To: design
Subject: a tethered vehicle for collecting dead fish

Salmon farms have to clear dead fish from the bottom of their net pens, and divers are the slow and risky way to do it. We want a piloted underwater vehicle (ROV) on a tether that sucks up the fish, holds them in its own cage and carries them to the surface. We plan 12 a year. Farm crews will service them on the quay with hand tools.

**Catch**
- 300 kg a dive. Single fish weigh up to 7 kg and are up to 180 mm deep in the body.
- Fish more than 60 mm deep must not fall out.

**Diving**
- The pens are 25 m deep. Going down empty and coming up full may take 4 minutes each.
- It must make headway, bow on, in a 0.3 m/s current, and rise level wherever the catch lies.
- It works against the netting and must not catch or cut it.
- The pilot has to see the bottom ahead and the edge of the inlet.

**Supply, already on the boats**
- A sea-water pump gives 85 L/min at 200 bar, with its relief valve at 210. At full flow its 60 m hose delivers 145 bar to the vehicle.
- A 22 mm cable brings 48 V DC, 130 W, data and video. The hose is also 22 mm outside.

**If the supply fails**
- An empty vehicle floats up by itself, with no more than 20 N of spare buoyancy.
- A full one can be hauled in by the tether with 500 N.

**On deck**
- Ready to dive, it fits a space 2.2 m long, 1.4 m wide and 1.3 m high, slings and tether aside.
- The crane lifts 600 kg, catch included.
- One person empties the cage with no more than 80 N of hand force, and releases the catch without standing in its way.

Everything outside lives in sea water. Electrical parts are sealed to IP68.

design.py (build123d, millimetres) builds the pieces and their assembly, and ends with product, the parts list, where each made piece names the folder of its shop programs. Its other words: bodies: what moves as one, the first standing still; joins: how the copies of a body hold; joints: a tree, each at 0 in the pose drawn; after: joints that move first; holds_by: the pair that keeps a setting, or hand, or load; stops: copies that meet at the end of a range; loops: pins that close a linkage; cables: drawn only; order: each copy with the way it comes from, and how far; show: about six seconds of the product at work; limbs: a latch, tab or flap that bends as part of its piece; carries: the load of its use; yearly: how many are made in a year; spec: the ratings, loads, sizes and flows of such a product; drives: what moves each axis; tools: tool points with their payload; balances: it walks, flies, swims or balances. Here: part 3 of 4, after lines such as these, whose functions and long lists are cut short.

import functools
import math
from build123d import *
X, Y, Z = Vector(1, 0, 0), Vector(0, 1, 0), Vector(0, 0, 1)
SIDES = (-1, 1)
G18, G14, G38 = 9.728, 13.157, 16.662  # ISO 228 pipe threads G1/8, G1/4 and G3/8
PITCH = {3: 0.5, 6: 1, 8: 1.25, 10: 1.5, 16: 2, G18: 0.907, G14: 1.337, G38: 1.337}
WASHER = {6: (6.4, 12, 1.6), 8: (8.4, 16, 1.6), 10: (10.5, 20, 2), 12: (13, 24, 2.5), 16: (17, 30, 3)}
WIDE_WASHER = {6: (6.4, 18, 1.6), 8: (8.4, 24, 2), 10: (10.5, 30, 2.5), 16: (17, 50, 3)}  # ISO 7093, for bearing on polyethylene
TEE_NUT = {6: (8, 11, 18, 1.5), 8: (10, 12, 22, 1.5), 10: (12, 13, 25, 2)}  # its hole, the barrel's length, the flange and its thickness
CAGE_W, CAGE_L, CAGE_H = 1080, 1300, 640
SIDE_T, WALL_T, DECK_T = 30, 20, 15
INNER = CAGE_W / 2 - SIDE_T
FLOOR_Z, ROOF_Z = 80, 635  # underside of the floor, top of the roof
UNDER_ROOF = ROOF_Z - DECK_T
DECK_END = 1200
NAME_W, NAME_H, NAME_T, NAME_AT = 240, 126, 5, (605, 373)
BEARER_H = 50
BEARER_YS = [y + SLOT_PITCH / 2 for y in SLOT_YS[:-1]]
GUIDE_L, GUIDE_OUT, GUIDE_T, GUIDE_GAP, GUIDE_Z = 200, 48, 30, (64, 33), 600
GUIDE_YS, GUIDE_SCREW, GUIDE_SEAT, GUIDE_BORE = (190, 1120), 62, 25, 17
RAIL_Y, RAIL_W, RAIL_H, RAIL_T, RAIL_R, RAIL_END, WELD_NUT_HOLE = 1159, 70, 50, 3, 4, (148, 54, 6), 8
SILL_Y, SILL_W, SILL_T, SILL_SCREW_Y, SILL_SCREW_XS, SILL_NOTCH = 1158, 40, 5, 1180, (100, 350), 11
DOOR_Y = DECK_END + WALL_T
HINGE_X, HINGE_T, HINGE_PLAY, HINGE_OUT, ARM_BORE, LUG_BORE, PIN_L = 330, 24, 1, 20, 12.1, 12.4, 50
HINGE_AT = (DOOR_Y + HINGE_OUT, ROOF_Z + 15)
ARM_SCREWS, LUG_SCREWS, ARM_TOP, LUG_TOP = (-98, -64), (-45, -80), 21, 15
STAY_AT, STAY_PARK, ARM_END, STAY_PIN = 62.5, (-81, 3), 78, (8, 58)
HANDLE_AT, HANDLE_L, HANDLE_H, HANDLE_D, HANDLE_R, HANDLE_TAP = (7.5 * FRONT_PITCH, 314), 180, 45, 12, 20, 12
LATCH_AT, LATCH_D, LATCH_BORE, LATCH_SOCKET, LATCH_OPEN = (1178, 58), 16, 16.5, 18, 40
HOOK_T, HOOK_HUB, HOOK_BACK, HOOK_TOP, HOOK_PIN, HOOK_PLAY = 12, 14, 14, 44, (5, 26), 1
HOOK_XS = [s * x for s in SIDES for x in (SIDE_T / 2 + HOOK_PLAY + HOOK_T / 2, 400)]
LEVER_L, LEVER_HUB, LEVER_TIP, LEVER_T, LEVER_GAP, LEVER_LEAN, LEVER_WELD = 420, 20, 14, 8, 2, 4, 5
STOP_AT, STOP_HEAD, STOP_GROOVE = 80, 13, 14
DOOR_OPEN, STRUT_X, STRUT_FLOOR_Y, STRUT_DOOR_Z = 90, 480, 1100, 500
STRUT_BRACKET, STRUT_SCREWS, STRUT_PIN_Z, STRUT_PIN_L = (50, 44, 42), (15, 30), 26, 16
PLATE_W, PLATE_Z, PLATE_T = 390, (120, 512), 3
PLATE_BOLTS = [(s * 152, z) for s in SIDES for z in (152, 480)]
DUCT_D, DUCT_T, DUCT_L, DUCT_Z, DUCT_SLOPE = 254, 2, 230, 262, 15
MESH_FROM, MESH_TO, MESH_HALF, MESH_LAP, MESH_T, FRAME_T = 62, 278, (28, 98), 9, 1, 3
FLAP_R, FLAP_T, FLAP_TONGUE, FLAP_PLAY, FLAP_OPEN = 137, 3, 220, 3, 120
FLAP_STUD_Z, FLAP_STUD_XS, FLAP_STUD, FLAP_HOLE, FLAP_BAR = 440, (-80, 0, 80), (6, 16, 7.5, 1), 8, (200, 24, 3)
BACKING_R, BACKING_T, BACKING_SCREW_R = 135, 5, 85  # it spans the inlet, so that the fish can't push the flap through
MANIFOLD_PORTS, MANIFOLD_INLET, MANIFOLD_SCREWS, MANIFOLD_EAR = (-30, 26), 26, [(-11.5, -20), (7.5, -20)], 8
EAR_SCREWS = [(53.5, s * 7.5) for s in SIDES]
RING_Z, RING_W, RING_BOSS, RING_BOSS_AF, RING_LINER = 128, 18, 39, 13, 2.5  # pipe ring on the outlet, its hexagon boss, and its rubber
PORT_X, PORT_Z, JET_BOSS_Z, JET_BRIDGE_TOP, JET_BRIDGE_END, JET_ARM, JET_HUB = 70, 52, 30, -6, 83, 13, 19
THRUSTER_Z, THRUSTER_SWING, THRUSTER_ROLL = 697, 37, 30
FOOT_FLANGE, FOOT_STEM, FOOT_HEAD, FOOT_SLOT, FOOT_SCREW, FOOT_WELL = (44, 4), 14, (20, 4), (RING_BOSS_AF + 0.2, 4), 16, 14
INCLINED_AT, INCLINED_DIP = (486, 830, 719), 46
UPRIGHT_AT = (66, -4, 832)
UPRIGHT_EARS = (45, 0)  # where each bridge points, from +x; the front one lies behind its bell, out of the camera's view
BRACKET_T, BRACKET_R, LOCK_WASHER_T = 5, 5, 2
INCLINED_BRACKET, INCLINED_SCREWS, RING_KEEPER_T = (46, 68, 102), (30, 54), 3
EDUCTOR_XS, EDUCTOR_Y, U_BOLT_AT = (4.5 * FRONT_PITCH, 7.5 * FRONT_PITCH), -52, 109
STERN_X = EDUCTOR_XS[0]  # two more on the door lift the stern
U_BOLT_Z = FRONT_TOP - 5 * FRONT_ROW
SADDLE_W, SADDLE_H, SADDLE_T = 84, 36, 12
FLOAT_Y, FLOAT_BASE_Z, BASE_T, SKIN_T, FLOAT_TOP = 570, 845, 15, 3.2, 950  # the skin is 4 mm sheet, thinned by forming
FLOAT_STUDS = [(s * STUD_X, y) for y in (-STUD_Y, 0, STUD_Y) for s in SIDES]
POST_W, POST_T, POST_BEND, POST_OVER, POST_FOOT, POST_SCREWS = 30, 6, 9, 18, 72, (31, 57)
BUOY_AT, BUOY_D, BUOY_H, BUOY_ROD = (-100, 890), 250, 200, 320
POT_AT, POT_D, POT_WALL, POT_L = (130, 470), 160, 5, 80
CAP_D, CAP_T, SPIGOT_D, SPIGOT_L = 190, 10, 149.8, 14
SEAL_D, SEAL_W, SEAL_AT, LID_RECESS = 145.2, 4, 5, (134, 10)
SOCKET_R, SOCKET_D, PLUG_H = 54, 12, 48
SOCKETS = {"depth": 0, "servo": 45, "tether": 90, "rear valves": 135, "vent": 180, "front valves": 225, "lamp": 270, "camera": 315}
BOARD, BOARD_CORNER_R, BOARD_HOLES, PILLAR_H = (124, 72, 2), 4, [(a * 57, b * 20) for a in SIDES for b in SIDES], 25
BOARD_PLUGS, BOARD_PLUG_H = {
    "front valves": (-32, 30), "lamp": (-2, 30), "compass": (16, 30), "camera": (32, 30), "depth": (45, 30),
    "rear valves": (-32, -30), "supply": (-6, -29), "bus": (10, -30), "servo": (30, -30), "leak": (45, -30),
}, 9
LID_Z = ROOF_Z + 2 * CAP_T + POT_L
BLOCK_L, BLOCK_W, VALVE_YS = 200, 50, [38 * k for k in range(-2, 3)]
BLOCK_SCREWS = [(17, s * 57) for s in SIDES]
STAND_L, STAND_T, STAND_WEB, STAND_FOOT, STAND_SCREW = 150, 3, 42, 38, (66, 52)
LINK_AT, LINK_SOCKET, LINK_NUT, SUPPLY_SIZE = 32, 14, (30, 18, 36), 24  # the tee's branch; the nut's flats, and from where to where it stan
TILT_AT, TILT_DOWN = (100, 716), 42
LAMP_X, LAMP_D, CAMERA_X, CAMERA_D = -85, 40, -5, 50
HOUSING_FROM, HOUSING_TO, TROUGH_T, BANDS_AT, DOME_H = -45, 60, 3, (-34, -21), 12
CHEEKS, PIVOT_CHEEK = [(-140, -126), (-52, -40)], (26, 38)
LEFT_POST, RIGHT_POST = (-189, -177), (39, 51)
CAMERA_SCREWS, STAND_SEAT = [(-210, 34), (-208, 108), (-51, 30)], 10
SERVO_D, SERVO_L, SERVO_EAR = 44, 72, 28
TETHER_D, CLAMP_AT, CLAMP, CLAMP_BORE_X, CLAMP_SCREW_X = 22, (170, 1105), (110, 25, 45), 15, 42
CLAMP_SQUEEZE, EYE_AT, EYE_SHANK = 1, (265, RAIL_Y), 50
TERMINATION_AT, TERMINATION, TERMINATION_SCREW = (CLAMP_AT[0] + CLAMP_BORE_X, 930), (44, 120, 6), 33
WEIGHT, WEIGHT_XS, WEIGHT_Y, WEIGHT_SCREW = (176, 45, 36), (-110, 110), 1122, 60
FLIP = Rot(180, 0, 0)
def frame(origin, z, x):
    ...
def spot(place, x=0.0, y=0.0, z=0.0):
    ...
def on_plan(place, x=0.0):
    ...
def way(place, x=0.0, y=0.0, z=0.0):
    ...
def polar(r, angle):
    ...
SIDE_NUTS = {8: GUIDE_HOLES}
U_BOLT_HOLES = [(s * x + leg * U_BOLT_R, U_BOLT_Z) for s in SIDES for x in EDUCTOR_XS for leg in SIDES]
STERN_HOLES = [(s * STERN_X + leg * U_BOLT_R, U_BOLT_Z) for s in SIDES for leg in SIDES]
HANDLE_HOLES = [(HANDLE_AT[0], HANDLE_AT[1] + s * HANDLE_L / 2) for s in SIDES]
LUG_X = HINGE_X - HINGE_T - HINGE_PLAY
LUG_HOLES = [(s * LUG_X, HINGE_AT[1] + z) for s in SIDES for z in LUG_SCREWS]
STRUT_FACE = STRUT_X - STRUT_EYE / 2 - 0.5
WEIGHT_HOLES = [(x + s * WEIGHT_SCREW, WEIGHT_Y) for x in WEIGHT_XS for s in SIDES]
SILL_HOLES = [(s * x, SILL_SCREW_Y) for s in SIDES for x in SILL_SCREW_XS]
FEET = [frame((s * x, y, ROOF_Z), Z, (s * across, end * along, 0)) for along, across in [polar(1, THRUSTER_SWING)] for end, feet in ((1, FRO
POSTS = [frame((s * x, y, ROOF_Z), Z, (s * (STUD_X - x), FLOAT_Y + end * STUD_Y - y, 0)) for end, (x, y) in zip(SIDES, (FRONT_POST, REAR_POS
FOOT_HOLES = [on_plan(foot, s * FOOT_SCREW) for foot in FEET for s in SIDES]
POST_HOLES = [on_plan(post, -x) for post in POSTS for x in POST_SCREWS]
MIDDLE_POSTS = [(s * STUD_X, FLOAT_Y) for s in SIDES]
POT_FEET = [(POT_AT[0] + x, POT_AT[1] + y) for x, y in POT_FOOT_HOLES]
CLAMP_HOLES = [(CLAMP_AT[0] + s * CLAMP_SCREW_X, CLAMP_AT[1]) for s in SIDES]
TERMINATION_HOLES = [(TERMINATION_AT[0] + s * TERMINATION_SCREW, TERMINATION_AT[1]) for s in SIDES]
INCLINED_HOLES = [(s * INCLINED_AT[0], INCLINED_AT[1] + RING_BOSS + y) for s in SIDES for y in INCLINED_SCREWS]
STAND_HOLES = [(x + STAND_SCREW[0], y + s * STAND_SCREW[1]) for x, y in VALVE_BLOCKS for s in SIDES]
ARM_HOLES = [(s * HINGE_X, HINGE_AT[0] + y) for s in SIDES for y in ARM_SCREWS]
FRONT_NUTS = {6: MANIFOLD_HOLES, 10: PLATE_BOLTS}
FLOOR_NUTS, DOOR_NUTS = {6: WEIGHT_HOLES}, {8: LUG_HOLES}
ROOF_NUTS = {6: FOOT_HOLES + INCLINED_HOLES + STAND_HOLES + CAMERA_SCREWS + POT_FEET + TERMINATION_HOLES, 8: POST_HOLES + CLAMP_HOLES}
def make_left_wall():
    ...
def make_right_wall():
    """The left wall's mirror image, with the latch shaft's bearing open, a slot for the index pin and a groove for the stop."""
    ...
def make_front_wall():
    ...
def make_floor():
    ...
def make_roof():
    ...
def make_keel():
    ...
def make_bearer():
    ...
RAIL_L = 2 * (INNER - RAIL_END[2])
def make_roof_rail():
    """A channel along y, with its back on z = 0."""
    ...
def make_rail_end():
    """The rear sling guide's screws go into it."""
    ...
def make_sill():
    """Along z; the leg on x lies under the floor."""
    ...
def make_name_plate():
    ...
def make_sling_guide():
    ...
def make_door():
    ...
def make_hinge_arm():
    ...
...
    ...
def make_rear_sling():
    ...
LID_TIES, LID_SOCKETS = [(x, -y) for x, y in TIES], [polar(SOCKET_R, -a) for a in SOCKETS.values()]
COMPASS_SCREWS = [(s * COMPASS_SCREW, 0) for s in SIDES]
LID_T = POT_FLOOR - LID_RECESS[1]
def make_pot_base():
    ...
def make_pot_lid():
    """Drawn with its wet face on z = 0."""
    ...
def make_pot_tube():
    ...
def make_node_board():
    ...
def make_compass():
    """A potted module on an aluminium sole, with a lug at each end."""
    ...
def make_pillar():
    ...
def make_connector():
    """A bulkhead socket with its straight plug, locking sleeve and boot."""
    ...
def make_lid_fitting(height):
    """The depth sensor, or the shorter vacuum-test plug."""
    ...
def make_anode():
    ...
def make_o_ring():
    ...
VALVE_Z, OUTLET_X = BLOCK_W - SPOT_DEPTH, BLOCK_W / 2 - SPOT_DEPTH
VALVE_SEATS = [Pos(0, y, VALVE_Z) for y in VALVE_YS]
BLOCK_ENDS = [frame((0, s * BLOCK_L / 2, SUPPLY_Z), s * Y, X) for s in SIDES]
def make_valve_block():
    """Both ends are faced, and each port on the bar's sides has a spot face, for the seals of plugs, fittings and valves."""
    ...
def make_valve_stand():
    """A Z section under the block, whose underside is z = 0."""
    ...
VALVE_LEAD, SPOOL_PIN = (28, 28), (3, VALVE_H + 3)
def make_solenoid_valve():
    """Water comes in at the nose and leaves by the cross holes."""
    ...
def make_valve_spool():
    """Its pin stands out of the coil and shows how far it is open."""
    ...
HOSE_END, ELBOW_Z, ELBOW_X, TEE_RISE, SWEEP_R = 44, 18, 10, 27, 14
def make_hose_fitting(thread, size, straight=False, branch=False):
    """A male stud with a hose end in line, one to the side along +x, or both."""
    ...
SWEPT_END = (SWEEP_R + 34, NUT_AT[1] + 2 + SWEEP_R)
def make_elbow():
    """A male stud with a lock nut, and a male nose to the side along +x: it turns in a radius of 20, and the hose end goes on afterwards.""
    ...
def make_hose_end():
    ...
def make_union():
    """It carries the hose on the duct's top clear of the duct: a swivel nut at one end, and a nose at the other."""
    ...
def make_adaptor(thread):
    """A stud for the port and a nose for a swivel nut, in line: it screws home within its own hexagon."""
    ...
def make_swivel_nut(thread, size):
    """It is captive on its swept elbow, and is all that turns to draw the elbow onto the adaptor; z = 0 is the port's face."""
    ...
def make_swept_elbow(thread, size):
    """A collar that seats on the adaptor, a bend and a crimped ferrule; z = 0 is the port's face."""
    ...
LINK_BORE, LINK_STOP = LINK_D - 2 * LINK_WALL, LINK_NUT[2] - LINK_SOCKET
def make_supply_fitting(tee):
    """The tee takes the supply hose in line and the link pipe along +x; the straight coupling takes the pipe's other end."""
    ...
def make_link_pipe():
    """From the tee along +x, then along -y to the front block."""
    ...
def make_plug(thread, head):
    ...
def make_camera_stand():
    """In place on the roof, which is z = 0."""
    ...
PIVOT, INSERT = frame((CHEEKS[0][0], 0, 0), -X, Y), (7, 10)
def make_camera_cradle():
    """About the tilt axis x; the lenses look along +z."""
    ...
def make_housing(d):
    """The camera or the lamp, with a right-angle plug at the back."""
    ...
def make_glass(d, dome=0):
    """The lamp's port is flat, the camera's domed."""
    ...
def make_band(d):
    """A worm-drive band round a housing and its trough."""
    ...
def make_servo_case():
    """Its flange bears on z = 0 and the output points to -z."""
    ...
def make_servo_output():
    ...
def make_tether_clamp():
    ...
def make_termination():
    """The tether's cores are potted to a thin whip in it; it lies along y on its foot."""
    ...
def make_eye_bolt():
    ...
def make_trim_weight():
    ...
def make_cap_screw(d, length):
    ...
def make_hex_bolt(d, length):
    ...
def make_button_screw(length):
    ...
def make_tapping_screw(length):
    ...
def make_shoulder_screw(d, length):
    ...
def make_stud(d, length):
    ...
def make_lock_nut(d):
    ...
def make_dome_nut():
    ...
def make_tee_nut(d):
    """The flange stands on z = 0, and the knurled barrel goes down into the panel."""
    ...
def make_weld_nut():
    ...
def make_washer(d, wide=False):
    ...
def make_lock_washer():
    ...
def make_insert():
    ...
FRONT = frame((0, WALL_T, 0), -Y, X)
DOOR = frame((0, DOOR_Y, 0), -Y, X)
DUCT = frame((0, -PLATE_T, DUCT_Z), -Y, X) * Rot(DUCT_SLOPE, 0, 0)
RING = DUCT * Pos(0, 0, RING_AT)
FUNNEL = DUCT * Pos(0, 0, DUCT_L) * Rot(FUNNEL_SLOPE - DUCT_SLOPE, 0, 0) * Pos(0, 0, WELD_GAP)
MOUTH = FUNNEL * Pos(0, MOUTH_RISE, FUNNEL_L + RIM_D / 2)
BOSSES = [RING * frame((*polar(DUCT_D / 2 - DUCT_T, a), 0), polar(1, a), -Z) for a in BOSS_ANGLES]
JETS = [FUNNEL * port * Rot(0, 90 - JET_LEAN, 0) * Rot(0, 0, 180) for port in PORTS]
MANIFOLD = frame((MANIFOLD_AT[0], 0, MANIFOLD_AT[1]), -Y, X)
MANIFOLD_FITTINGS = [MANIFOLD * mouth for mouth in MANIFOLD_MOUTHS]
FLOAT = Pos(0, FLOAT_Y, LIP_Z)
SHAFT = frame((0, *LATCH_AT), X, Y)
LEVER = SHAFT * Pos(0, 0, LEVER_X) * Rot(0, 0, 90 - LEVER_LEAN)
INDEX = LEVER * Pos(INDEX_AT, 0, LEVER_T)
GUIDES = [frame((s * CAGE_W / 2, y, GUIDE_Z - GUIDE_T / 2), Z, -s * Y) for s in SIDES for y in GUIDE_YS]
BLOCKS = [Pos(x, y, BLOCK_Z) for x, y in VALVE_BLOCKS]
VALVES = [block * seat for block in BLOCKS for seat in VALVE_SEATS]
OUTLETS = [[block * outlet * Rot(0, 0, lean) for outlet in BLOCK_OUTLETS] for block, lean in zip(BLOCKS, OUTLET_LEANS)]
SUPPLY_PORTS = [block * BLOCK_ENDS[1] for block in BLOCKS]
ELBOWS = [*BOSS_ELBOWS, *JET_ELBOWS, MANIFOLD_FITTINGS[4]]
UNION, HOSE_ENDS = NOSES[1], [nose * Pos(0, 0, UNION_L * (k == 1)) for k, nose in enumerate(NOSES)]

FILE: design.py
# Swept elbows: for the suction hoses on the manifold and the rear block, and for the bells on both blocks
SWEPT_ELBOWS, VALVE_ELBOWS = MANIFOLD_FITTINGS[0:4:3] + OUTLETS[0][:2], OUTLETS[0][2:-1] + OUTLETS[1][:-1]
POT, LID = Pos(*POT_AT, ROOF_Z), Pos(*POT_AT, LID_Z) * FLIP
CARD = LID * Pos(0, 0, LID_T + PILLAR_H)
SOCKET_PLACES = {name: Pos(*POT_AT, LID_Z) * Rot(0, 0, a) * Pos(SOCKET_R, 0, 0) for name, a in SOCKETS.items()}
CRADLE = frame((0, *TILT_AT), -Y, X) * Rot(TILT_DOWN, 0, 0)
SERVO = frame((RIGHT_POST[1], *TILT_AT), X, Y)
HINGE_PINS = [frame((s * (HINGE_X + HINGE_T / 2 + 0.5), *HINGE_AT), s * X, Y) for s in SIDES]  # at the end of each pin's shoulder
STRUT_WAY = (STRUT_HIGH - STRUT_LOW).normalized()
STRUT_RODS = [frame(STRUT_LOW + s * STRUT_X * X, STRUT_WAY, X) for s in SIDES]
STRUT_TUBES = [frame(STRUT_HIGH + s * STRUT_X * X, -STRUT_WAY, X) for s in SIDES]
STRUT_BRACKETS = [frame(pin + s * STRUT_FACE * X - up * STRUT_PIN_Z, up, -s * X) for pin, up in ((STRUT_LOW, Z), (STRUT_HIGH, -Y)) for s in SIDES]
STRUT_SEATS = [b * Pos(x, y, -t) * FLIP for b, t in zip(STRUT_BRACKETS, (DECK_T, DECK_T, WALL_T, WALL_T)) for x, y in STRUT_FOOT]
STRUT_PINS = [b * frame((BRACKET_T - STRUT_PIN_L, 0, STRUT_PIN_Z), -X, Y) for b in STRUT_BRACKETS]
FLAP = frame((0, FLAP_T, DUCT_Z), -Y, X)
FLAP_STUDS = [frame((x, 0, FLAP_STUD_Z), Y, X) for x in FLAP_STUD_XS]
GUIDE_SEATS = [g * frame((s * GUIDE_SCREW, GUIDE_SEAT, GUIDE_T / 2), Y, X) for g in GUIDES for s in SIDES]
FRONT_GUIDE_SEATS, REAR_GUIDE_SEATS = GUIDE_SEATS[0:2] + GUIDE_SEATS[4:6], GUIDE_SEATS[2:4] + GUIDE_SEATS[6:8]
WEIGHTS = [Pos(x, WEIGHT_Y, FLOOR_Z) * FLIP for x in WEIGHT_XS]


def bell_at(ring, flow, ear):
    """The place of a bell whose pipe ring is at ring; its port lies toward ear."""
    return frame(ring, flow, ear) * Pos(0, 0, -RING_Z)


# In order: front outer, front inner, rear first, rear second and inclined bells, each left and right; the two upright ones; the four on the front wall; the two on the door.
BELLS, RINGS = [], []
for k, foot in enumerate(FEET):
    ring, flow, (level, rise) = spot(foot, z=THRUSTER_Z - ROOF_Z), Vector(way(foot, 1)), polar(1, THRUSTER_ROLL)
    inboard = Vector(way(foot, y=math.copysign(1, flow.X * flow.Y)))
    BELLS.append(bell_at(ring, flow, inboard * level + Z * rise))
    RINGS.append(frame(ring, flow, -Z))
for s in SIDES:
    out, dip = polar(1, INCLINED_DIP)
    ring, flow = (s * INCLINED_AT[0], *INCLINED_AT[1:]), Vector(s * out, 0, -dip)
    BELLS.append(bell_at(ring, flow, Y))
    RINGS.append(frame(ring, flow, Y))
for end, ear in zip(SIDES, UPRIGHT_EARS):
    ring = (-end * UPRIGHT_AT[0], FLOAT_Y + end * (FLOAT_Y - UPRIGHT_AT[1]), UPRIGHT_AT[2])
    BELLS.append(bell_at(ring, Z, polar(1, ear)))
    RINGS.append(frame(ring, Z, -end * Y))
for s, x in [(s, x) for s in SIDES for x in EDUCTOR_XS]:
    BELLS.append(frame((s * x, EDUCTOR_Y, U_BOLT_Z + U_BOLT_AT), -Z, -s * X) * Rot(0, 0, -s * 20))
for s in SIDES:
    BELLS.append(frame((s * STERN_X, DOOR_Y - EDUCTOR_Y, U_BOLT_Z + U_BOLT_AT), -Z, -s * X) * Rot(0, 0, s * 20))
# How far the fitting in each port is turned from pointing away from its bell
FITTING_TURNS = (0, 0, 70, -70, 130, -130, -65, 65, 80, -80, 70, -90, 0, 90, 0, -25, 20, -20)
FITTINGS = [bell * JET_MOUTHS[1][0] * Rot(0, 0, turn) for bell, turn in zip(BELLS, FITTING_TURNS)]
BOW_BELLS, STERN_BELLS = range(12, 16), range(16, 18)
FITTED = {"Eductor tail": (0, 1, 12, 14), "Eductor tee": (2, 3, 6, 7, 11, 13, 15, 16), "Eductor elbow": (4, 5, 8, 9, 10, 17)}
INCLINED_BRACKETS = [frame((s * INCLINED_AT[0], INCLINED_AT[1] + RING_BOSS, ROOF_Z), Z, Y) for s in SIDES]
RING_KEEPERS = [frame((s * INCLINED_AT[0], INCLINED_AT[1] + RING_BOSS - RING_KEEPER_T * (s < 0), INCLINED_AT[2]), -s * Y, s * X) for s in SIDES]
UPRIGHT_BRACKETS = [frame((*on_plan(ring, RING_BOSS), UPRIGHT_TOP), -Z, way(ring, 1)) for ring in RINGS[10:]]
U_BOLTS = [Pos(s * x, EDUCTOR_Y, U_BOLT_Z) for s in SIDES for x in EDUCTOR_XS] + [Pos(s * STERN_X, DOOR_Y - EDUCTOR_Y, U_BOLT_Z) * Rot(0, 0, 180) for s in SIDES]


def below_roof(x, y, gap=0):
    return Pos(x, y, UNDER_ROOF - gap) * FLIP


def inside_front(x, z):
    return frame((x, WALL_T, z), Y, X)


def inside_door(x, z):
    return frame((x, DECK_END, z), -Y, X)


U_BOLT_SEATS = [inside_front(*p) for p in U_BOLT_HOLES] + [inside_door(*p) for p in STERN_HOLES]
# Each panel, its tee nuts, and the face that they go into
PANEL_NUTS = [
    ("Left wall", SIDE_NUTS, lambda y, z: frame((-INNER, y, z), X, Y)),
    ("Right wall", SIDE_NUTS, lambda y, z: frame((INNER, y, z), -X, Y)),
    ("Front wall", FRONT_NUTS, inside_front),
    ("Floor", FLOOR_NUTS, lambda x, y: Pos(x, y, FLOOR_Z + DECK_T)),
    ("Roof", ROOF_NUTS, below_roof),
    ("Door", DOOR_NUTS, inside_door),
    ("Float base", BASE_NUTS, lambda x, y: Pos(x, FLOAT_Y + y, FLOAT_BASE_Z) * FLIP),
]
TEE_NUTS = {m: [(panel, face(*p)) for panel, nuts, face in PANEL_NUTS for p in nuts.get(m, [])] for m in TEE_NUT}


if __name__ == "__main__":
    bearer, name_plate, guide, arm, lug = make_bearer(), make_name_plate(), make_sling_guide(), make_hinge_arm(), make_hinge_lug()
    hook, hook_pin, flap_stud, straight_end = make_latch_hook(), make_hook_pin(), make_flap_stud(), make_hose_end()
    duct_boss, jet_boss, suction_nozzle, sweep_nozzle, lift_nozzle = make_duct_boss(), make_jet_boss(), make_suction_nozzle(), make_sweep_nozzle(), make_lift_nozzle()
    bell, jet_bridge, u_bolt, saddle, ring_keeper = make_bell(), make_jet_bridge(), make_u_bolt(), make_saddle(), make_ring_keeper()
    pipe_ring, foot, inclined_bracket, upright_bracket = make_pipe_ring(), make_thruster_foot(), make_inclined_bracket(), make_upright_bracket()
    front_post, middle_post, rear_post, dome_nut = make_front_post(), make_middle_post(), make_rear_post(), make_dome_nut()
    o_ring, pillar, connector, rail_end, weld_nut = make_o_ring(), make_pillar(), make_connector(), make_rail_end(), make_weld_nut()
    valve_block, valve_stand, valve, spool = make_valve_block(), make_valve_stand(), make_solenoid_valve(), make_valve_spool()
    elbow, hose_tail, swept_elbow = make_elbow(), make_hose_fitting(G14, 16, straight=True), make_swept_elbow(G14, 16)
    eductor_tee, eductor_tail, eductor_elbow = make_hose_fitting(G18, 14, True, True), make_hose_fitting(G18, 14, straight=True), make_swept_elbow(G18, 14)
    valve_tail, valve_elbow, clamp, weight = make_hose_fitting(G14, 14, straight=True), make_swept_elbow(G14, 14), make_tether_clamp(), make_trim_weight()
    cap, bolt, washer, lock_nut, tee_nut = (functools.cache(f) for f in (make_cap_screw, make_hex_bolt, make_washer, make_lock_nut, make_tee_nut))
    tapping, stud, plug, shoulder, band = (functools.cache(f) for f in (make_tapping_screw, make_stud, make_plug, make_shoulder_screw, make_band))
    strut_bracket, strut_tube, strut_rod = make_strut_bracket(), make_strut_tube(), make_strut_rod()
    ring_liner, lock_washer, float_pad = make_ring_liner(), make_lock_washer(), make_float_pad()
    button, adaptor, swivel_nut = (functools.cache(f) for f in (make_button_screw, make_adaptor, make_swivel_nut))
    w6, w8, w10, w12, w16 = (WASHER[d][2] for d in (6, 8, 10, 12, 16))
    wide6, wide8, wide10, wide16 = (WIDE_WASHER[d][2] for d in (6, 8, 10, 16))

    assembly = Compound(children=[
        frame((-CAGE_W / 2, 0, 0), X, Y) * make_left_wall(),  # Left wall-1
        frame((CAGE_W / 2, 0, 0), X, Y) * make_right_wall(),  # Right wall-1
        FRONT * make_front_wall(),  # Front wall-1
        Pos(0, 0, FLOOR_Z) * make_floor(),  # Floor-1
        Pos(0, 0, UNDER_ROOF) * make_roof(),  # Roof-1
        frame((-SIDE_T / 2, 0, 0), X, Y) * make_keel(),  # Keel-1
        *[frame((0, y + WALL_T / 2, FLOOR_Z - BEARER_H), -Y, X) * bearer for y in BEARER_YS],  # Bearer
        *[frame((s * CAGE_W / 2, *NAME_AT), s * X, Y) * name_plate for s in SIDES],  # Name plate
        *[g * guide for g in GUIDES],  # Sling guide
        *[p * washer(8) for p in GUIDE_SEATS],  # Guide washer
        *[p * Pos(0, 0, w8) * cap(8, 55) for p in FRONT_GUIDE_SEATS],  # Guide screw
        *[p * Pos(0, 0, w8) * cap(8, 65) for p in REAR_GUIDE_SEATS],  # Rail screw
        Pos(0, RAIL_Y, UNDER_ROOF) * Rot(0, 0, -90) * make_roof_rail(),  # Roof rail-1

        *[frame((x, 0, 0), X, Y) * rail_end for x in (-INNER, RAIL_L / 2)],  # Rail end
        *[below_roof(x, y, RAIL_T) * weld_nut for x, y in ARM_HOLES],  # Rail nut
        frame((0, SILL_Y, FLOOR_Z), -X, Y) * make_sill(),  # Sill-1
        *[Pos(x, y, FLOOR_Z + DECK_T) * washer(6, True) for x, y in SILL_HOLES],  # Sill washer
        *[Pos(x, y, FLOOR_Z + DECK_T + wide6) * button(25) for x, y in SILL_HOLES],  # Sill screw
        *[p * tee_nut(6) for _, p in TEE_NUTS[6]],  # Small tee nut
        *[p * tee_nut(8) for _, p in TEE_NUTS[8]],  # Tee nut
        *[p * tee_nut(10) for _, p in TEE_NUTS[10]],  # Large tee nut
        *[w * weight for w in WEIGHTS],  # Trim weight
        *[w * Pos(s * WEIGHT_SCREW, 0, WEIGHT[2]) * washer(6, True) for w in WEIGHTS for s in SIDES],  # Weight washer
        *[w * Pos(s * WEIGHT_SCREW, 0, WEIGHT[2] + wide6) * bolt(6, 55) for w in WEIGHTS for s in SIDES],  # Weight bolt

        DOOR * make_door(),  # Door-1
        *[frame((s * HINGE_X - HINGE_T / 2, *HINGE_AT), X, Y) * arm for s in SIDES],  # Hinge arm
        *[frame((s * LUG_X - HINGE_T / 2, *HINGE_AT), X, Y) * lug for s in SIDES],  # Hinge lug
        *[p * Pos(0, 0, -PIN_L) * FLIP * shoulder(12, PIN_L) for p in HINGE_PINS],  # Hinge pin
        *[p * washer(10) for p in HINGE_PINS],  # Hinge washer
        *[p * Pos(0, 0, w10) * lock_nut(10) for p in HINGE_PINS],  # Hinge nut
        *[Pos(x, y, HINGE_AT[1] + ARM_TOP) * washer(6, True) for x, y in ARM_HOLES],  # Arm washer
        *[Pos(x, y, HINGE_AT[1] + ARM_TOP + wide6) * bolt(6, 60) for x, y in ARM_HOLES],  # Arm bolt
        *[frame((x, HINGE_AT[0] + LUG_TOP, z), Y, X) * washer(8, True) for x, z in LUG_HOLES],  # Lug washer
        *[frame((x, HINGE_AT[0] + LUG_TOP + wide8, z), Y, X) * bolt(8, 60) for x, z in LUG_HOLES],  # Lug bolt
        frame((HINGE_X + HINGE_T / 2, HINGE_AT[0] + STAY_PARK[0], HINGE_AT[1] + STAY_PARK[1]), X, Y) * make_stay_pin(),  # Stay pin-1
        frame((HANDLE_AT[0], DOOR_Y, HANDLE_AT[1]), Y, Z) * make_door_handle(),  # Door handle-1
        *[inside_door(*p) * washer(6, True) for p in HANDLE_HOLES],  # Handle washer
        *[inside_door(*p) * Pos(0, 0, wide6) * cap(6, 30) for p in HANDLE_HOLES],  # Handle screw
        SHAFT * make_latch_shaft(),  # Latch shaft-1
        *[SHAFT * Pos(0, 0, x - HOOK_T / 2) * hook for x in HOOK_XS],  # Latch hook
        *[Pos(x, *LATCH_AT) * hook_pin for x in HOOK_XS],  # Hook pin
        LEVER * make_latch_lever(),  # Latch lever-1
        LEVER * Pos(STOP_AT, 0) * FLIP * cap(8, 10),  # Stop screw-1
        LEVER * Pos(LEVER_L, 0, LEVER_T) * make_latch_knob(),  # Latch knob-1
        INDEX * make_index_body(),  # Index body-1
        INDEX * make_index_pin(),  # Index pin-1
        *[p * strut_rod for p in STRUT_RODS],  # Strut rod
        *[p * strut_tube for p in STRUT_TUBES],  # Strut tube
        *[b * strut_bracket for b in STRUT_BRACKETS],  # Strut bracket
        *[p * Pos(0, 0, -STRUT_PIN_L) * FLIP * shoulder(8, STRUT_PIN_L) for p in STRUT_PINS],  # Strut pin
        *[p * washer(6) for p in STRUT_PINS],  # Strut washer
        *[p * Pos(0, 0, w6) * lock_nut(6) for p in STRUT_PINS],  # Strut nut
        *[p * washer(6, True) for p in STRUT_SEATS],  # Panel washer
        *[p * Pos(0, 0, wide6) * cap(6, 25) for p in STRUT_SEATS[:4]],  # Strut screw
        *[p * Pos(0, 0, wide6) * cap(6, 30) for p in STRUT_SEATS[4:]],  # Door screw

        frame((0, 0, 0), -Y, X) * make_mounting_plate(),  # Mounting plate-1
        DUCT * make_duct(),  # Duct-1
        RING * make_nozzle_ring(),  # Nozzle ring-1
        *[b * duct_boss for b in BOSSES],  # Duct boss
        FUNNEL * make_funnel_top(),  # Funnel top-1
        FUNNEL * make_funnel_bottom(),  # Funnel bottom-1
        MOUTH * make_rim(),  # Rim-1
        FUNNEL * TOP_FLAT * make_sight_mesh(),  # Sight mesh-1
        FUNNEL * TOP_FLAT * Pos(0, 0, MESH_T) * make_mesh_frame(),  # Mesh frame-1
        *[j * jet_boss for j in JETS],  # Jet boss
        *[b * BOSS_NOZZLE * suction_nozzle for b in BOSSES],  # Suction nozzle
        *[j * Pos(0, 0, JET_SEAT) * FLIP * sweep_nozzle for j in JETS],  # Sweep nozzle
        *[frame((x, -PLATE_T - w10, z), -Y, X) * bolt(10, 25) for x, z in PLATE_BOLTS],  # Plate bolt
        *[frame((x, -PLATE_T, z), -Y, X) * washer(10) for x, z in PLATE_BOLTS],  # Plate washer
        FLAP * make_flap(),  # Flap-1
        FLAP * Pos(0, 0, -BACKING_T) * make_flap_backing(),  # Flap backing-1
        *[FLAP * p * washer(6) for x, y in BACKING_HOLES for p in (Pos(x, y, FLAP_T), Pos(x, y, -BACKING_T) * FLIP)],  # Backing washer
        *[FLAP * Pos(x, y, FLAP_T + w6) * button(20) for x, y in BACKING_HOLES],  # Backing screw
        *[FLAP * Pos(x, y, -BACKING_T - w6) * FLIP * lock_nut(6) for x, y in BACKING_HOLES],  # Backing nut
        *[p * flap_stud for p in FLAP_STUDS],  # Flap stud
        frame((0, FLAP_T, FLAP_STUD_Z), Y, X) * make_flap_bar(),  # Flap bar-1
        *[p * Pos(0, 0, FLAP_T + FLAP_BAR[2]) * lock_nut(6) for p in FLAP_STUDS],  # Flap nut
        MANIFOLD * make_manifold(),  # Manifold-1
        *[MANIFOLD * Pos(x, y, MANIFOLD_EAR) * cap(6, 30) for x, y in MANIFOLD_SCREWS],  # Manifold screw
        *[p * elbow for p in ELBOWS],  # Elbow
        UNION * make_union(),  # Union-1
        *[p * straight_end for p in HOSE_ENDS],  # Hose end
        *[p * hose_tail for p in MANIFOLD_FITTINGS[1:3]],  # Hose tail
        *[p * adaptor(G14) for p in SWEPT_ELBOWS + VALVE_ELBOWS],  # Adaptor
        *[p * swept_elbow for p in SWEPT_ELBOWS],  # Swept elbow
        *[p * swivel_nut(G14, 16) for p in SWEPT_ELBOWS],  # Swept elbow nut

        *[b * bell for b in BELLS],  # Bell
        *[b * jet_bridge for b in BELLS],  # Jet bridge
        *[b * Pos(x, y, JET_BRIDGE_TOP) * FLIP * tapping(25) for b in BELLS for x, y in EAR_SCREWS],  # Jet bridge screw
        *[b * JET_MOUTHS[0][0] * lift_nozzle for b in BELLS],  # Lift nozzle
        *[b * end * plug(G18, 14) for b in BELLS for end in JET_GALLERY_ENDS],  # Gallery plug
        *[FITTINGS[k] * eductor_tail for k in FITTED["Eductor tail"]],  # Eductor tail
        *[FITTINGS[k] * eductor_tee for k in FITTED["Eductor tee"]],  # Eductor tee
        *[FITTINGS[k] * adaptor(G18) for k in FITTED["Eductor elbow"]],  # Eductor adaptor
        *[FITTINGS[k] * eductor_elbow for k in FITTED["Eductor elbow"]],  # Eductor elbow
        *[FITTINGS[k] * swivel_nut(G18, 14) for k in FITTED["Eductor elbow"]],  # Eductor elbow nut
        *[r * pipe_ring for r in RINGS],  # Pipe ring
        *[r * ring_liner for r in RINGS],  # Ring liner
        *[f * foot for f in FEET],  # Thruster foot
        *[f * FLIP * cap(8, 30) for f in FEET],  # Stem screw
        *[Pos(x, y, ROOF_Z + FOOT_FLANGE[1]) * cap(6, 20) for x, y in FOOT_HOLES],  # Foot screw
        *[p * ring_keeper for p in RING_KEEPERS],  # Ring keeper
        *[b * inclined_bracket for b in INCLINED_BRACKETS],  # Inclined bracket
        *[b * upright_bracket for b in UPRIGHT_BRACKETS],  # Upright bracket
        *[r * frame((RING_BOSS + BRACKET_T, 0, 0), X, Y) * lock_washer for r in RINGS[8:]],  # Lock washer
        *[r * frame((RING_BOSS + BRACKET_T + LOCK_WASHER_T, 0, 0), X, Y) * bolt(8, 16) for r in RINGS[8:]],  # Ring bolt
        *[Pos(x, y, ROOF_Z + BRACKET_T) * cap(6, 20) for x, y in INCLINED_HOLES],  # Bracket screw
        *[Pos(x, FLOAT_Y + y, UPRIGHT_TOP) * bolt(6, 25) for x, y in UPRIGHT_HOLES],  # Upright bolt
        *[u * u_bolt for u in U_BOLTS],  # U-bolt
        *[u * Pos(0, 0, -SADDLE_T / 2) * saddle for u in U_BOLTS],  # Saddle
        *[p * washer(6, True) for p in U_BOLT_SEATS],  # U-bolt washer
        *[p * Pos(0, 0, wide6) * lock_nut(6) for p in U_BOLT_SEATS],  # U-bolt nut

        POT * make_pot_base(),  # Pot base-1
        POT * Pos(0, 0, CAP_T) * make_pot_tube(),  # Pot tube-1
        LID * make_pot_lid(),  # Pot lid-1
        *[end * Pos(0, 0, CAP_T + SEAL_AT + SEAL_W / 2) * o_ring for end in (POT, LID)],  # Pot seal
        *[LID * Pos(x, y) * FLIP * washer(6) for x, y in LID_TIES],  # Tie washer
        *[LID * Pos(x, y, -w6) * FLIP * cap(6, 100) for x, y in LID_TIES],  # Tie screw
        *[Pos(x, y, ROOF_Z + CAP_T) * cap(6, 25) for x, y in POT_FEET],  # Pot bolt
        LID * Pos(0, 0, LID_T) * make_compass(),  # Compass-1
        *[LID * Pos(x, y, LID_T + 3) * cap(3, 8) for x, y in COMPASS_SCREWS],  # Module screw
        *[LID * Pos(x, y, LID_T) * pillar for x, y in BOARD_HOLES],  # Pillar
        CARD * make_node_board(),  # Node board-1
        *[CARD * Pos(x, y, BOARD[2]) * cap(3, 6) for x, y in BOARD_HOLES],  # Board screw
        SOCKET_PLACES["tether"] * connector,  # Connector-1
        SOCKET_PLACES["rear valves"] * connector,  # Rear valve connector-1
        SOCKET_PLACES["front valves"] * connector,  # Front valve connector-1
        SOCKET_PLACES["camera"] * connector,  # Camera connector-1
        SOCKET_PLACES["servo"] * connector,  # Servo connector-1
        SOCKET_PLACES["lamp"] * connector,  # Lamp connector-1
        SOCKET_PLACES["depth"] * make_lid_fitting(22),  # Depth sensor-1
        SOCKET_PLACES["vent"] * make_lid_fitting(12),  # Vent plug-1
        LID * FLIP * make_anode(),  # Anode-1

        *[b * valve_block for b in BLOCKS],  # Valve block
        *[b * valve_stand for b in BLOCKS],  # Valve stand
        *[p * valve for p in VALVES],  # Solenoid valve
        *[p * spool for p in VALVES],  # Valve spool
        *[p * valve_elbow for p in VALVE_ELBOWS],  # Valve elbow
        *[p * swivel_nut(G14, 14) for p in VALVE_ELBOWS],  # Valve elbow nut
        *[row[-1] * valve_tail for row in OUTLETS],  # Valve tail
        *[b * BLOCK_ENDS[0] * plug(G38, 22) for b in BLOCKS],  # Block plug
        SUPPLY_PORTS[0] * make_supply_fitting(tee=True),  # Supply tee-1
        SUPPLY_PORTS[1] * make_supply_fitting(tee=False),  # Link coupling-1
        Pos(spot(SUPPLY_PORTS[0], LINK_STOP, 0, LINK_AT)) * make_link_pipe(),  # Link pipe-1
        *[b * Pos(x, y, -STAND_T) * FLIP * cap(6, 12) for b in BLOCKS for x, y in BLOCK_SCREWS],  # Block screw
        *[Pos(x, y, ROOF_Z + STAND_T) * cap(6, 16) for x, y in STAND_HOLES],  # Stand screw

        Pos(0, 0, ROOF_Z) * make_camera_stand(),  # Camera stand-1
        *[Pos(x, y, ROOF_Z + STAND_SEAT) * washer(6, True) for x, y in CAMERA_SCREWS],  # Camera stand washer
        *[Pos(x, y, ROOF_Z + STAND_SEAT + wide6) * cap(6, 25) for x, y in CAMERA_SCREWS],  # Camera stand screw
        CRADLE * make_camera_cradle(),  # Camera cradle-1
        CRADLE * PIVOT * make_insert(),  # Cradle insert-1
        CRADLE * Pos(CAMERA_X, 0) * make_housing(CAMERA_D),  # Camera-1
        CRADLE * Pos(CAMERA_X, 0) * make_glass(CAMERA_D, DOME_H),  # Camera glass-1
        *[CRADLE * Pos(CAMERA_X, 0, z) * band(CAMERA_D) for z in BANDS_AT],  # Camera band
        CRADLE * Pos(LAMP_X, 0) * make_housing(LAMP_D),  # Lamp-1
        CRADLE * Pos(LAMP_X, 0) * make_glass(LAMP_D),  # Lamp glass-1
        CRADLE * Pos(LAMP_X, 0, BANDS_AT[0]) * band(LAMP_D),  # Lamp band-1
        CRADLE * frame((CHEEKS[0][0] - 50, 0, 0), -X, Y) * shoulder(8, 50),  # Tilt pin-1
        SERVO * make_servo_case(),  # Tilt servo-1
        CRADLE * frame((RIGHT_POST[1], 0, 0), X, Y) * make_servo_output(),  # Tilt servo output-1
        *[SERVO * Pos(s * SERVO_EAR, 0, 8) * tapping(19) for s in SIDES],  # Servo screw

        *[frame((CLAMP_AT[0], CLAMP_AT[1] - s * CLAMP[2] / 2, ROOF_Z + CLAMP[1] * (1 + s)), s * Y, X) * clamp for s in SIDES],  # Tether clamp
        *[Pos(x, y, ROOF_Z + 2 * CLAMP[1]) * washer(8) for x, y in CLAMP_HOLES],  # Clamp washer
        *[Pos(x, y, ROOF_Z + 2 * CLAMP[1] + w8) * bolt(8, 70) for x, y in CLAMP_HOLES],  # Clamp bolt
        Pos(*TERMINATION_AT, ROOF_Z) * make_termination(),  # Tether termination-1
        *[Pos(x, y, ROOF_Z + TERMINATION[2]) * cap(6, 20) for x, y in TERMINATION_HOLES],  # Termination screw
        Pos(*EYE_AT, ROOF_Z) * washer(16, True),  # Eye seat-1
        Pos(*EYE_AT, ROOF_Z + wide16) * make_eye_bolt(),  # Eye bolt-1
        below_roof(*EYE_AT, RAIL_T) * washer(16),  # Eye washer-1
        below_roof(*EYE_AT, RAIL_T + w16) * lock_nut(16),  # Eye nut-1

        *[p * front_post for p in POSTS[:2]],  # Front post
        *[p * rear_post for p in POSTS[2:]],  # Rear post
        *[Pos(x, y, ROOF_Z + POST_T) * bolt(8, 20) for x, y in POST_HOLES],  # Post screw
        *[FLOAT * Pos(x, y, -BASE_T - POST_T) * FLIP * bolt(10, 35) for x, y in FLOAT_STUDS if y],  # Float bolt
        *[Pos(x, y, ROOF_Z + wide10) * middle_post for x, y in MIDDLE_POSTS],  # Middle post
        *[Pos(x, y, z) * washer(10, True) for z in (UNDER_ROOF - wide10, ROOF_Z, FLOAT_BASE_Z - wide10) for x, y in MIDDLE_POSTS],  # Post washer
        *[below_roof(x, y, wide10) * bolt(10, 35) for x, y in MIDDLE_POSTS],  # Post bolt
        FLOAT * Pos(0, 0, -BASE_T) * make_float_base(),  # Float base-1
        FLOAT * make_float_core(),  # Float core-1
        *[FLOAT * Pos(x, y, -BASE_T) * float_pad for x, y in BASE_WINDOWS],  # Float pad
        FLOAT * make_float_skin(),  # Float skin-1
        *[FLOAT * Pos(x, y, SKIN_T + w10 + 9) * stud(10, 45) for x, y in FLOAT_STUDS if not y],  # Float stud
        *[FLOAT * Pos(x, y, SKIN_T) * washer(10) for x, y in FLOAT_STUDS],  # Float washer
        *[FLOAT * Pos(x, y, SKIN_T + w10) * dome_nut for x, y in FLOAT_STUDS],  # Float nut
        Pos(*BUOY_AT, FLOAT_TOP) * make_buoy(),  # Buoy-1
        Pos(*BUOY_AT, FLOAT_BASE_Z - 22 + BUOY_ROD) * stud(12, BUOY_ROD),  # Buoy rod-1
        *[p * washer(12) for p in (Pos(*BUOY_AT, FLOAT_BASE_Z) * FLIP, Pos(*BUOY_AT, FLOAT_TOP + BUOY_SEAT))],  # Buoy washer
        *[p * Pos(0, 0, w12) * lock_nut(12) for p in (Pos(*BUOY_AT, FLOAT_BASE_Z) * FLIP, Pos(*BUOY_AT, FLOAT_TOP + BUOY_SEAT))],  # Buoy nut
        make_front_sling(),  # Front sling-1
        make_rear_sling(),  # Rear sling-1
    ])


# ---------------------------------------------------------------- the product

STEEL, BLACK, YELLOW, ANODISED = "stainless steel", "#17181b plastic", "#f5b40a plastic", "#1b1c1f anodised"
A4, HDPE, ACETAL, ALLOY = "stainless steel 316", "HDPE", "acetal (POM)", "aluminium 6061-T6"
VALVE = "submersible proportional 2/2 cartridge solenoid valve M20x1.5 for sea water, normally shut, 48 V 8 W, 250 bar, 45 L/min"
SERVO_UNIT = "oil-filled underwater servo actuator 48 V 15 W, 3 N m"
VALVE_JETS = ["duct", "manifold", "front left", "front right", "bow lift", "rear left", "rear right", "stern lift", "upright", "inclined"]
TEE_NUT_NAMES = {6: "Small tee nut", 8: "Tee nut", 10: "Large tee nut"}
# No two have the same contacts, so that no plug fits another's socket.
CONNECTORS = {"Connector": 8, "Rear valve connector": 7, "Front valve connector": 6, "Camera connector": 4, "Servo connector": 3, "Lamp connector": 2}
STRUT_NAMES = ["left strut", "right strut"]
INDEX_PLUNGER = "indexing plunger M16x1.5 with lock nut, pin 8, stroke 12, spring 9 to 26 N, 316"
SWIVEL_ELBOWS = {"Swept elbow": (G14, "G1/4", 8, 42, 18), "Valve elbow": (G14, "G1/4", 6, 34, 19), "Eductor elbow": (G18, "G1/8", 6, 32, 10)}  # thread, the hose's bore, grams of elbow and nut
GAS_SPRING, PIPE_RING = "gas spring 8/19 with eyes, stroke 170, 150 N, 316", "rubber-lined split pipe ring clamp 48 mm with M8 boss, 316"


def made(name, material, finish, **more):
    return {name: {"folder": name.lower().replace(" ", "_").replace("-", "_"), "material": material, "finish": finish, **more}}


def bought(name, what, finish=STEEL, material=A4, **more):
    return {name: {"bought": what, "finish": finish, "material": material, **more}}


def thread(male, d, pitch, start, end):
    return {"male": male, "d": d, "pitch": pitch, "from": list(start), "to": list(end)}


def stub(d, length, pitch=None, top=0):
    return [thread(True, d, pitch or PITCH[d], (0, 0, top), (0, 0, top - length))]


def ports(places, d, depth):
    return [thread(False, d, PITCH[d], spot(p), spot(p, z=-depth)) for p in places]


def copies(name, *numbers):
    return [f"{name}-{k}" for k in numbers]


def first(name, count, start=1):
    return copies(name, *range(start, start + count))


def nth(name, k, each):
    """The copies that belong to the kth of several equal units."""
    return first(name, each, k * each + 1)


def put(names, toward=None, travel=60):
    names = [names] if isinstance(names, str) else list(names)
    return {"put": names} if toward is None else {"put": names, "from": [round(v, 5) for v in toward], "travel": travel}


def fit(names, places, travel=60):
    """Screws or fittings that each come in along the z of their own place."""
    return [put(name, way(place, z=1), travel) for name, place in zip(names, places)]


def nuts_in(panel):
    """The names and places of a panel's tee nuts."""
    return [(f"{name}-{k + 1}", place) for m, name in TEE_NUT_NAMES.items() for k, (owner, place) in enumerate(TEE_NUTS[m]) if owner == panel]


def panel_steps(panel):
    """A panel takes its tee nuts on the bench."""
    faces = {}
    for name, place in nuts_in(panel):
        faces.setdefault(tuple(way(place, z=1)), []).append(name)
    return [put(f"{panel}-1"), *[put(names, face, 20) for face, names in faces.items()]]


def swivel(name, n):
    """A swept elbow with its captive nut."""
    return [f"{name}-{n}", f"{name} nut-{n}"]


def eductor_steps(k):
    """What screws into the bridge's port goes in before the bell, while it can turn."""
    b, n = BELLS[k], k + 1
    flow, (name, m) = way(b, z=1), next((name, bells.index(k) + 1) for name, bells in FITTED.items() if k in bells)
    swivels = name in SWIVEL_ELBOWS
    return {"group": f"eductor {n}", "steps": [
        put(f"Jet bridge-{n}"), put(f"Lift nozzle-{n}", flow, 20), *fit(nth("Gallery plug", k, 2), [b * end for end in JET_GALLERY_ENDS], 20),
        put(f"Eductor adaptor-{m}" if swivels else f"{name}-{m}", flow, 20), put(f"Bell-{n}", flow, 135),
        put(nth("Jet bridge screw", k, 2), way(b, z=-1), 35), *[put(swivel(name, m), flow, 20)] * swivels,
    ]}


def u_bolt_steps(bells, out):
    """Eductors in their saddles on the outer face of a panel."""
    start, count = bells[0] - BOW_BELLS[0], len(bells)
    return [
        put(first("Saddle", count, start + 1), out, 40), *[put(f"@eductor {k + 1}", out, 80) for k in bells], put(first("U-bolt", count, start + 1), out, 130),
        put(first("U-bolt washer", 2 * count, 2 * start + 1), -out, 30), put(first("U-bolt nut", 2 * count, 2 * start + 1), -out, 30),
    ]


def ring_steps(k):
    """A pipe ring on its foot or bracket."""
    n, boss = k + 1, Vector(way(RINGS[k], 1))
    ring = [f"Pipe ring-{n}", f"Ring liner-{n}"]
    if k < len(FEET):
        steps = [put(f"Thruster foot-{n}"), put(ring, Z, 20), put(f"Stem screw-{n}", -Z, 40)]
    else:
        bracket = [put(f"Upright bracket-{k - 9}")] if k > 9 else [put(f"Inclined bracket-{k - 7}"), put(f"Ring keeper-{k - 7}", -boss, 20)]
        steps = [*bracket, put(ring, -boss, 20), put(f"Lock washer-{k - 7}", boss, 30), put(f"Ring bolt-{k - 7}", boss, 30)]
    return {"group": f"ring {n}", "steps": steps}


def into_ring(*bells):
    return [step for k in bells for step in (eductor_steps(k), put(f"@eductor {k + 1}", way(BELLS[k], z=-1), 75))]


def post_steps(k):
    post = f"{('Front', 'Rear')[k // 2]} post-{k % 2 + 1}"
    return [{"group": f"post {k + 1}", "steps": [put(post), put(f"Float bolt-{k + 1}", -Z, 45)]}, put(f"@post {k + 1}", Z, 220), put(nth("Post screw", k, 2), Z, 30)]


def valve_steps(k):
    """The adaptors are screwed home first; the elbows then go straight on, each drawn up by its nut."""
    n, count = k + 1, len(VALVE_YS)
    elbows = [*[swivel("Swept elbow", m) for m in (3, 4)], *[swivel("Valve elbow", m + 1) for m in range(len(VALVE_ELBOWS))]]
    return {"group": f"valves {n}", "steps": [
        put(f"Valve block-{n}"), put(f"Valve stand-{n}", -Z, 30), put(nth("Block screw", k, 2), -Z, 25),
        *[put(pair, Z, 40) for pair in zip(nth("Solenoid valve", k, count), nth("Valve spool", k, count))], put(f"Block plug-{n}", -Y, 20),
        *([put("Supply tee-1", Y, 20)], [put("Link coupling-1", Y, 20), put("Link pipe-1", Y, 20)])[k],
        put(first("Adaptor", count, k * count + 3), -X, 20), put(f"Valve tail-{n}", X, 20), *[put(pair, -X, 20) for pair in elbows[k * count:n * count]],
    ]}


def strut_steps(k):
    n, out = k + 1, SIDES[k] * X
    brackets, pins, washers, nuts = (copies(name, n, n + 2) for name in ("Strut bracket", "Strut pin", "Strut washer", "Strut nut"))
    return [
        {"group": f"strut {n}", "steps": [put([f"Strut rod-{n}", f"Strut tube-{n}"]), put(brackets, -out, 20), put(pins, -out, 35), put(washers, out, 20), put(nuts, out, 20)]},
        put(f"@strut {n}", Y, 160), put(nth("Panel washer", k, 2), -Z, 20), put(nth("Strut screw", k, 2), -Z, 35),
    ]


# Every thread that has no lock nut or lock washer is set with thread locker, on the float with one that is safe for plastics; the nozzles with sealant.
# All that has a nut inside the cage goes onto its panel on the bench. Once the cage is welded, every screw is driven from outside.
# To change the flap, undo the five suction hoses and the four plate bolts: it comes out on the mounting plate.
ORDER = [
    *panel_steps("Floor"), put(first("Bearer", 4), -Z, 60), put("Sill-1", -Z, 50), put(first("Sill washer", 4), Z, 20), put(first("Sill screw", 4), Z, 35), put("Keel-1", -Z, 90),
    {"group": "flap", "steps": [
        put("Flap-1"), put("Flap backing-1", Y, 20), put(copies("Backing washer", 1, 3, 5), -Y, 20), put(first("Backing screw", 3), -Y, 30),
        put(copies("Backing washer", 2, 4, 6), Y, 20), put(first("Backing nut", 3), Y, 20),
    ]},
    *[eductor_steps(k) for k in (*BOW_BELLS, *STERN_BELLS)],
    {"group": "front wall", "steps": [*panel_steps("Front wall"), *u_bolt_steps(BOW_BELLS, -Y)]}, put("@front wall", -Y, 60),
    {"group": "left wall", "steps": panel_steps("Left wall")}, put("@left wall", -X, 40),
    {"group": "rail", "steps": [put("Roof rail-1"), put(first("Rail nut", 4), -Z, 70), put("Rail end-1", -X, 20), put("Rail end-2", X, 20)]},
    {"group": "roof", "steps": [
        *panel_steps("Roof"), put("@rail", -Z, 30), put("Eye seat-1", Z, 20), put("Eye bolt-1", Z, 60), put("Eye washer-1", -Z, 70), put("Eye nut-1", -Z, 70),
        put(first("Post washer", 2), -Z, 20), put(first("Post bolt", 2), -Z, 45), put(first("Post washer", 2, 3), Z, 30), put(first("Middle post", 2), Z, 30),
    ]},
    put("@roof", X, 40), {"group": "right wall", "steps": panel_steps("Right wall")}, put("@right wall", X, 40),
    *[step for k, s in enumerate(SIDES) for step in (
        put(nth("Sling guide", k, 2), s * X, 60), put(nth("Guide washer", k, 4), s * X, 40), put(nth("Guide screw", k, 2) + nth("Rail screw", k, 2), s * X, 95),
    )],
    put("Name plate-1", -X, 20), put("Name plate-2", X, 20),

    {"group": "funnel", "steps": [
        put("Funnel bottom-1"), put("Funnel top-1", way(FUNNEL, y=1)), put("Rim-1", way(FUNNEL, z=1), 20), *fit(first("Jet boss", 2), JETS),
        put("Sight mesh-1", way(FUNNEL * TOP_FLAT, z=1), 20), put("Mesh frame-1", way(FUNNEL * TOP_FLAT, z=1), 20),
    ]},
    {"group": "suction", "steps": [
        put("Duct-1"), put("Nozzle ring-1", way(DUCT, z=1), 90), *fit(first("Duct boss", 3), BOSSES, 30), put("Mounting plate-1", Y, 20), put("@funnel", way(FUNNEL, z=1), 40),
        put(first("Flap stud", 3), Y, 20),
        *fit(first("Suction nozzle", 3), [b * BOSS_NOZZLE for b in BOSSES], 240), *fit(first("Sweep nozzle", 2), [j * FLIP for j in JETS], 60),
        *fit(first("Elbow", 5), ELBOWS, 20), put("Union-1", way(UNION, z=1), 20), *fit(first("Hose end", 5), HOSE_ENDS, 20),
        put("@flap", Y, 30), put("Flap bar-1", Y, 30), put(first("Flap nut", 3), Y, 20),
    ]},
    put("@suction", -Y, 60), put(first("Plate washer", 4), -Y, 20), put(first("Plate bolt", 4), -Y, 35),
    {"group": "manifold", "steps": [
        put("Manifold-1"), *fit(["Adaptor-1", "Hose tail-1", "Hose tail-2", "Adaptor-2", "Elbow-6"], MANIFOLD_FITTINGS, 20),
        put("Hose end-6", way(ELBOWS[5], 1), 20), *fit([swivel("Swept elbow", 1), swivel("Swept elbow", 2)], SWEPT_ELBOWS, 20),
    ]},
    put("@manifold", -Y, 70), put(first("Manifold screw", 2), -Y, 45),
    *[ring_steps(k) for k in range(len(RINGS))], *[put(f"@ring {k + 1}", Z, 60) for k in range(10)], put(first("Foot screw", 16), Z, 100), put(first("Bracket screw", 4), Z, 120),
    *post_steps(0), *post_steps(1), *into_ring(*range(10)), *post_steps(2), *post_steps(3),
    {"group": "base", "steps": [put("Pot base-1"), put("Pot seal-1", Z, 20)]}, put("@base", Z, 40), put(first("Pot bolt", 2), Z, 40), put("Pot tube-1", Z, 40),
    {"group": "lid", "steps": [
        put("Pot lid-1"), put([f"{name}-1" for name in (*CONNECTORS, "Depth sensor", "Vent plug")], Z, 30), put("Anode-1", Z, 60), put("Pot seal-2", -Z, 20),
        put("Compass-1", -Z, 30), put(first("Module screw", 2), -Z, 30), put(first("Pillar", 4), -Z, 30), put("Node board-1", -Z, 20), put(first("Board screw", 4), -Z, 20),
    ]},
    put("@lid", Z, 70), put(first("Tie washer", 4), Z, 50), put(first("Tie screw", 4), Z, 110),
    valve_steps(0), put("@valves 1", Z, 220), put(nth("Stand screw", 0, 2), Z, 220),
    valve_steps(1), {"put": ["@valves 2"], "path": [[LINK_SOCKET + 4, 0, 0], [0, 0, 220]]}, put(nth("Stand screw", 1, 2), Z, 220),
    {"group": "cradle", "steps": [
        put("Camera cradle-1"), put("Cradle insert-1", -X, 20), put(["Camera-1", "Camera glass-1"], way(CRADLE, z=1), 130), put(["Lamp-1", "Lamp glass-1"], way(CRADLE, z=1), 130),
        put("Camera band-2", way(CRADLE, z=-1), 60), put(["Camera band-1", "Lamp band-1"], way(CRADLE, z=-1), 45),
    ]},
    {"group": "camera", "steps": [
        put("Camera stand-1"), put("@cradle", Z, 130), put("Tilt pin-1", -X, 70), put(["Tilt servo-1", "Tilt servo output-1"], X, 40), put(first("Servo screw", 2), X, 80),
    ]},
    put("@camera", Z, 160), put(first("Camera stand washer", 3), Z, 150), put(first("Camera stand screw", 3), Z, 150),
    put("Tether termination-1", Z, 30), put(first("Termination screw", 2), Z, 60),
    put("Tether clamp-1", Z, 30), put("Tether clamp-2", Z, 30), put(first("Clamp washer", 2), Z, 20), put(first("Clamp bolt", 2), Z, 80),
    put(first("Float stud", 2), Z, 30), put(first("Post washer", 2, 5), Z, 45),
    {"group": "float", "steps": [
        *panel_steps("Float base"), put("Float core-1", Z, 30), put(first("Float pad", len(BASE_WINDOWS)), -Z, 30), put("Float skin-1", Z, 100),
        put("Buoy-1", Z, 30), put("Buoy rod-1", Z, 330), put("Buoy washer-1", -Z, 30), put("Buoy nut-1", -Z, 30), put("Buoy washer-2", Z, 50), put("Buoy nut-2", Z, 50),
    ]},
    put("@float", Z, 80), put(first("Float washer", 6), Z, 30), put(first("Float nut", 6), Z, 30),
    *[step for k, end in ((10, -Y), (11, Y)) for step in (
        eductor_steps(k), {"group": f"upright {k - 9}", "steps": [put(f"@ring {k + 1}"), put(f"@eductor {k + 1}", -Z, 75)]}, put(f"@upright {k - 9}", end, 120),
    )],
    put(first("Upright bolt", 4), Z, 40),
    {"group": "door", "steps": [
        *panel_steps("Door"), put(first("Hinge lug", 2), Y, 30), put(first("Lug washer", 4), Y, 20), put(first("Lug bolt", 4), Y, 70), put(first("Hinge arm", 2), Z, 40),
        *fit(first("Hinge pin", 2), [p * FLIP for p in HINGE_PINS], 75), *fit(first("Hinge washer", 2), HINGE_PINS, 25), *fit(first("Hinge nut", 2), HINGE_PINS, 25),
        *u_bolt_steps(STERN_BELLS, Y), put("Door handle-1", Y, 30), put(first("Handle washer", 2), -Y, 20), put(first("Handle screw", 2), -Y, 40),
    ]},
    *strut_steps(0), *strut_steps(1), put("@door", Y, 160), put(first("Arm washer", 4), Z, 20), put(first("Arm bolt", 4), Z, 70), put("Stay pin-1", X, 60),
    put(first("Panel washer", 4, 5), Y, 20), put(first("Door screw", 4), Y, 40),
    {"group": "lever", "steps": [
        put("Latch shaft-1"), put("Latch lever-1", X, 20), put("Stop screw-1", -X, 20), put("Latch knob-1", X, 20), put(["Index body-1", "Index pin-1"], X, 30),
    ]},
    put(first("Latch hook", len(HOOK_XS)), -Z, 60), put("@lever", X, CAGE_W + 20), put(first("Hook pin", len(HOOK_XS)), -Z, 35),
    {"put": ["Front sling-1"], "in_place": "threaded"}, {"put": ["Rear sling-1"], "in_place": "threaded"},
    put(first("Trim weight", len(WEIGHTS)), -Z, 60), put(first("Weight washer", len(WEIGHT_HOLES)), -Z, 20), put(first("Weight bolt", len(WEIGHT_HOLES)), -Z, 65),
]


def end_of(place, at, along, body="frame"):
    """Where a lead or hose leaves a piece, and which way."""
    return body, Vector(spot(place, *at)), Vector(way(place, *along))


def loose_end(at, along):
    return "frame", Vector(at), Vector(along).normalized()


def cable(d, finish, start, via, end, riding=0):
    """riding: how many of the last points move with the end's body."""
    points = [start[1], *map(Vector, via), end[1]]
    ways = [start[2], *[((b - a).normalized() + (c - b).normalized()).normalized() for a, b, c in zip(points, points[1:], points[2:])], -end[2]]
    bodies = [start[0], *["frame"] * (len(via) - riding), *[end[0]] * (riding + 1)]
    return {"d": d, "finish": finish, "through": [[body, [round(v, 1) for v in p], [round(v, 3) for v in w]] for body, p, w in zip(bodies, points, ways)]}


def lead(start, via, end, d=5):
    return cable(d, "black rubber", start, via, end)


def hose(start, via, end, d=10, riding=0):
    return cable(d, "black rubber", start, via, end, riding)


def on_door(end):
    return "door", *end[1:]


def branch(place):
    return end_of(place, (ELBOW_X + HOSE_END, 0, ELBOW_Z), X)


def in_line(place, rise=6):
    return end_of(place, (0, 0, rise + HOSE_END), Z)


def swept(place):
    return end_of(place, (SWEPT_END[0], 0, SWEPT_END[1]), X)


def socket(name):
    return end_of(SOCKET_PLACES[name], (0, 0, PLUG_H), Z)


def gland(end):
    """The termination's thin end, or its thick one."""
    return end_of(Pos(*TERMINATION_AT, ROOF_Z), (0, end * TERMINATION[1] / 2, CLAMP[1]), end * Y)


BREAKOUT_X, BREAKOUT_Z, BREAKOUT_D = (95, 125), VALVE_Z + VALVE_LEAD[1], 16
RED, BLUE, WIRE_LOOP, PLUG_TOP = "#c0281e plastic", "#2a4fb0 plastic", 24, BOARD[2] + BOARD_PLUG_H


def breakout(k, end=1, along=X, y=0, z=0):
    return end_of(BLOCKS[k], (BREAKOUT_X[end], y, BREAKOUT_Z + z), along)


def coil_leads(k):
    coils = [end_of(BLOCKS[k] * seat, (VALVE_LEAD[0], 0, VALVE_LEAD[1]), X) for seat in VALVE_SEATS]
    ends = [breakout(k, 0, -X, *polar(BREAKOUT_D / 2 - 3, a)) for a in range(180, -1, -45)]
    return [*[lead(coil, [], end, 3.5) for coil, end in zip(coils, ends)], lead(breakout(k, 0), [], breakout(k, 1, -X), BREAKOUT_D)]


def under(name, x=0, y=0):
    """The dry end of a socket in the lid."""
    return end_of(SOCKET_PLACES[name] * Rot(0, 0, -SOCKETS[name]), (x, y, -LID_T - 2), -Z)


def on_card(*points):
    return [spot(CARD, *p) for p in points]
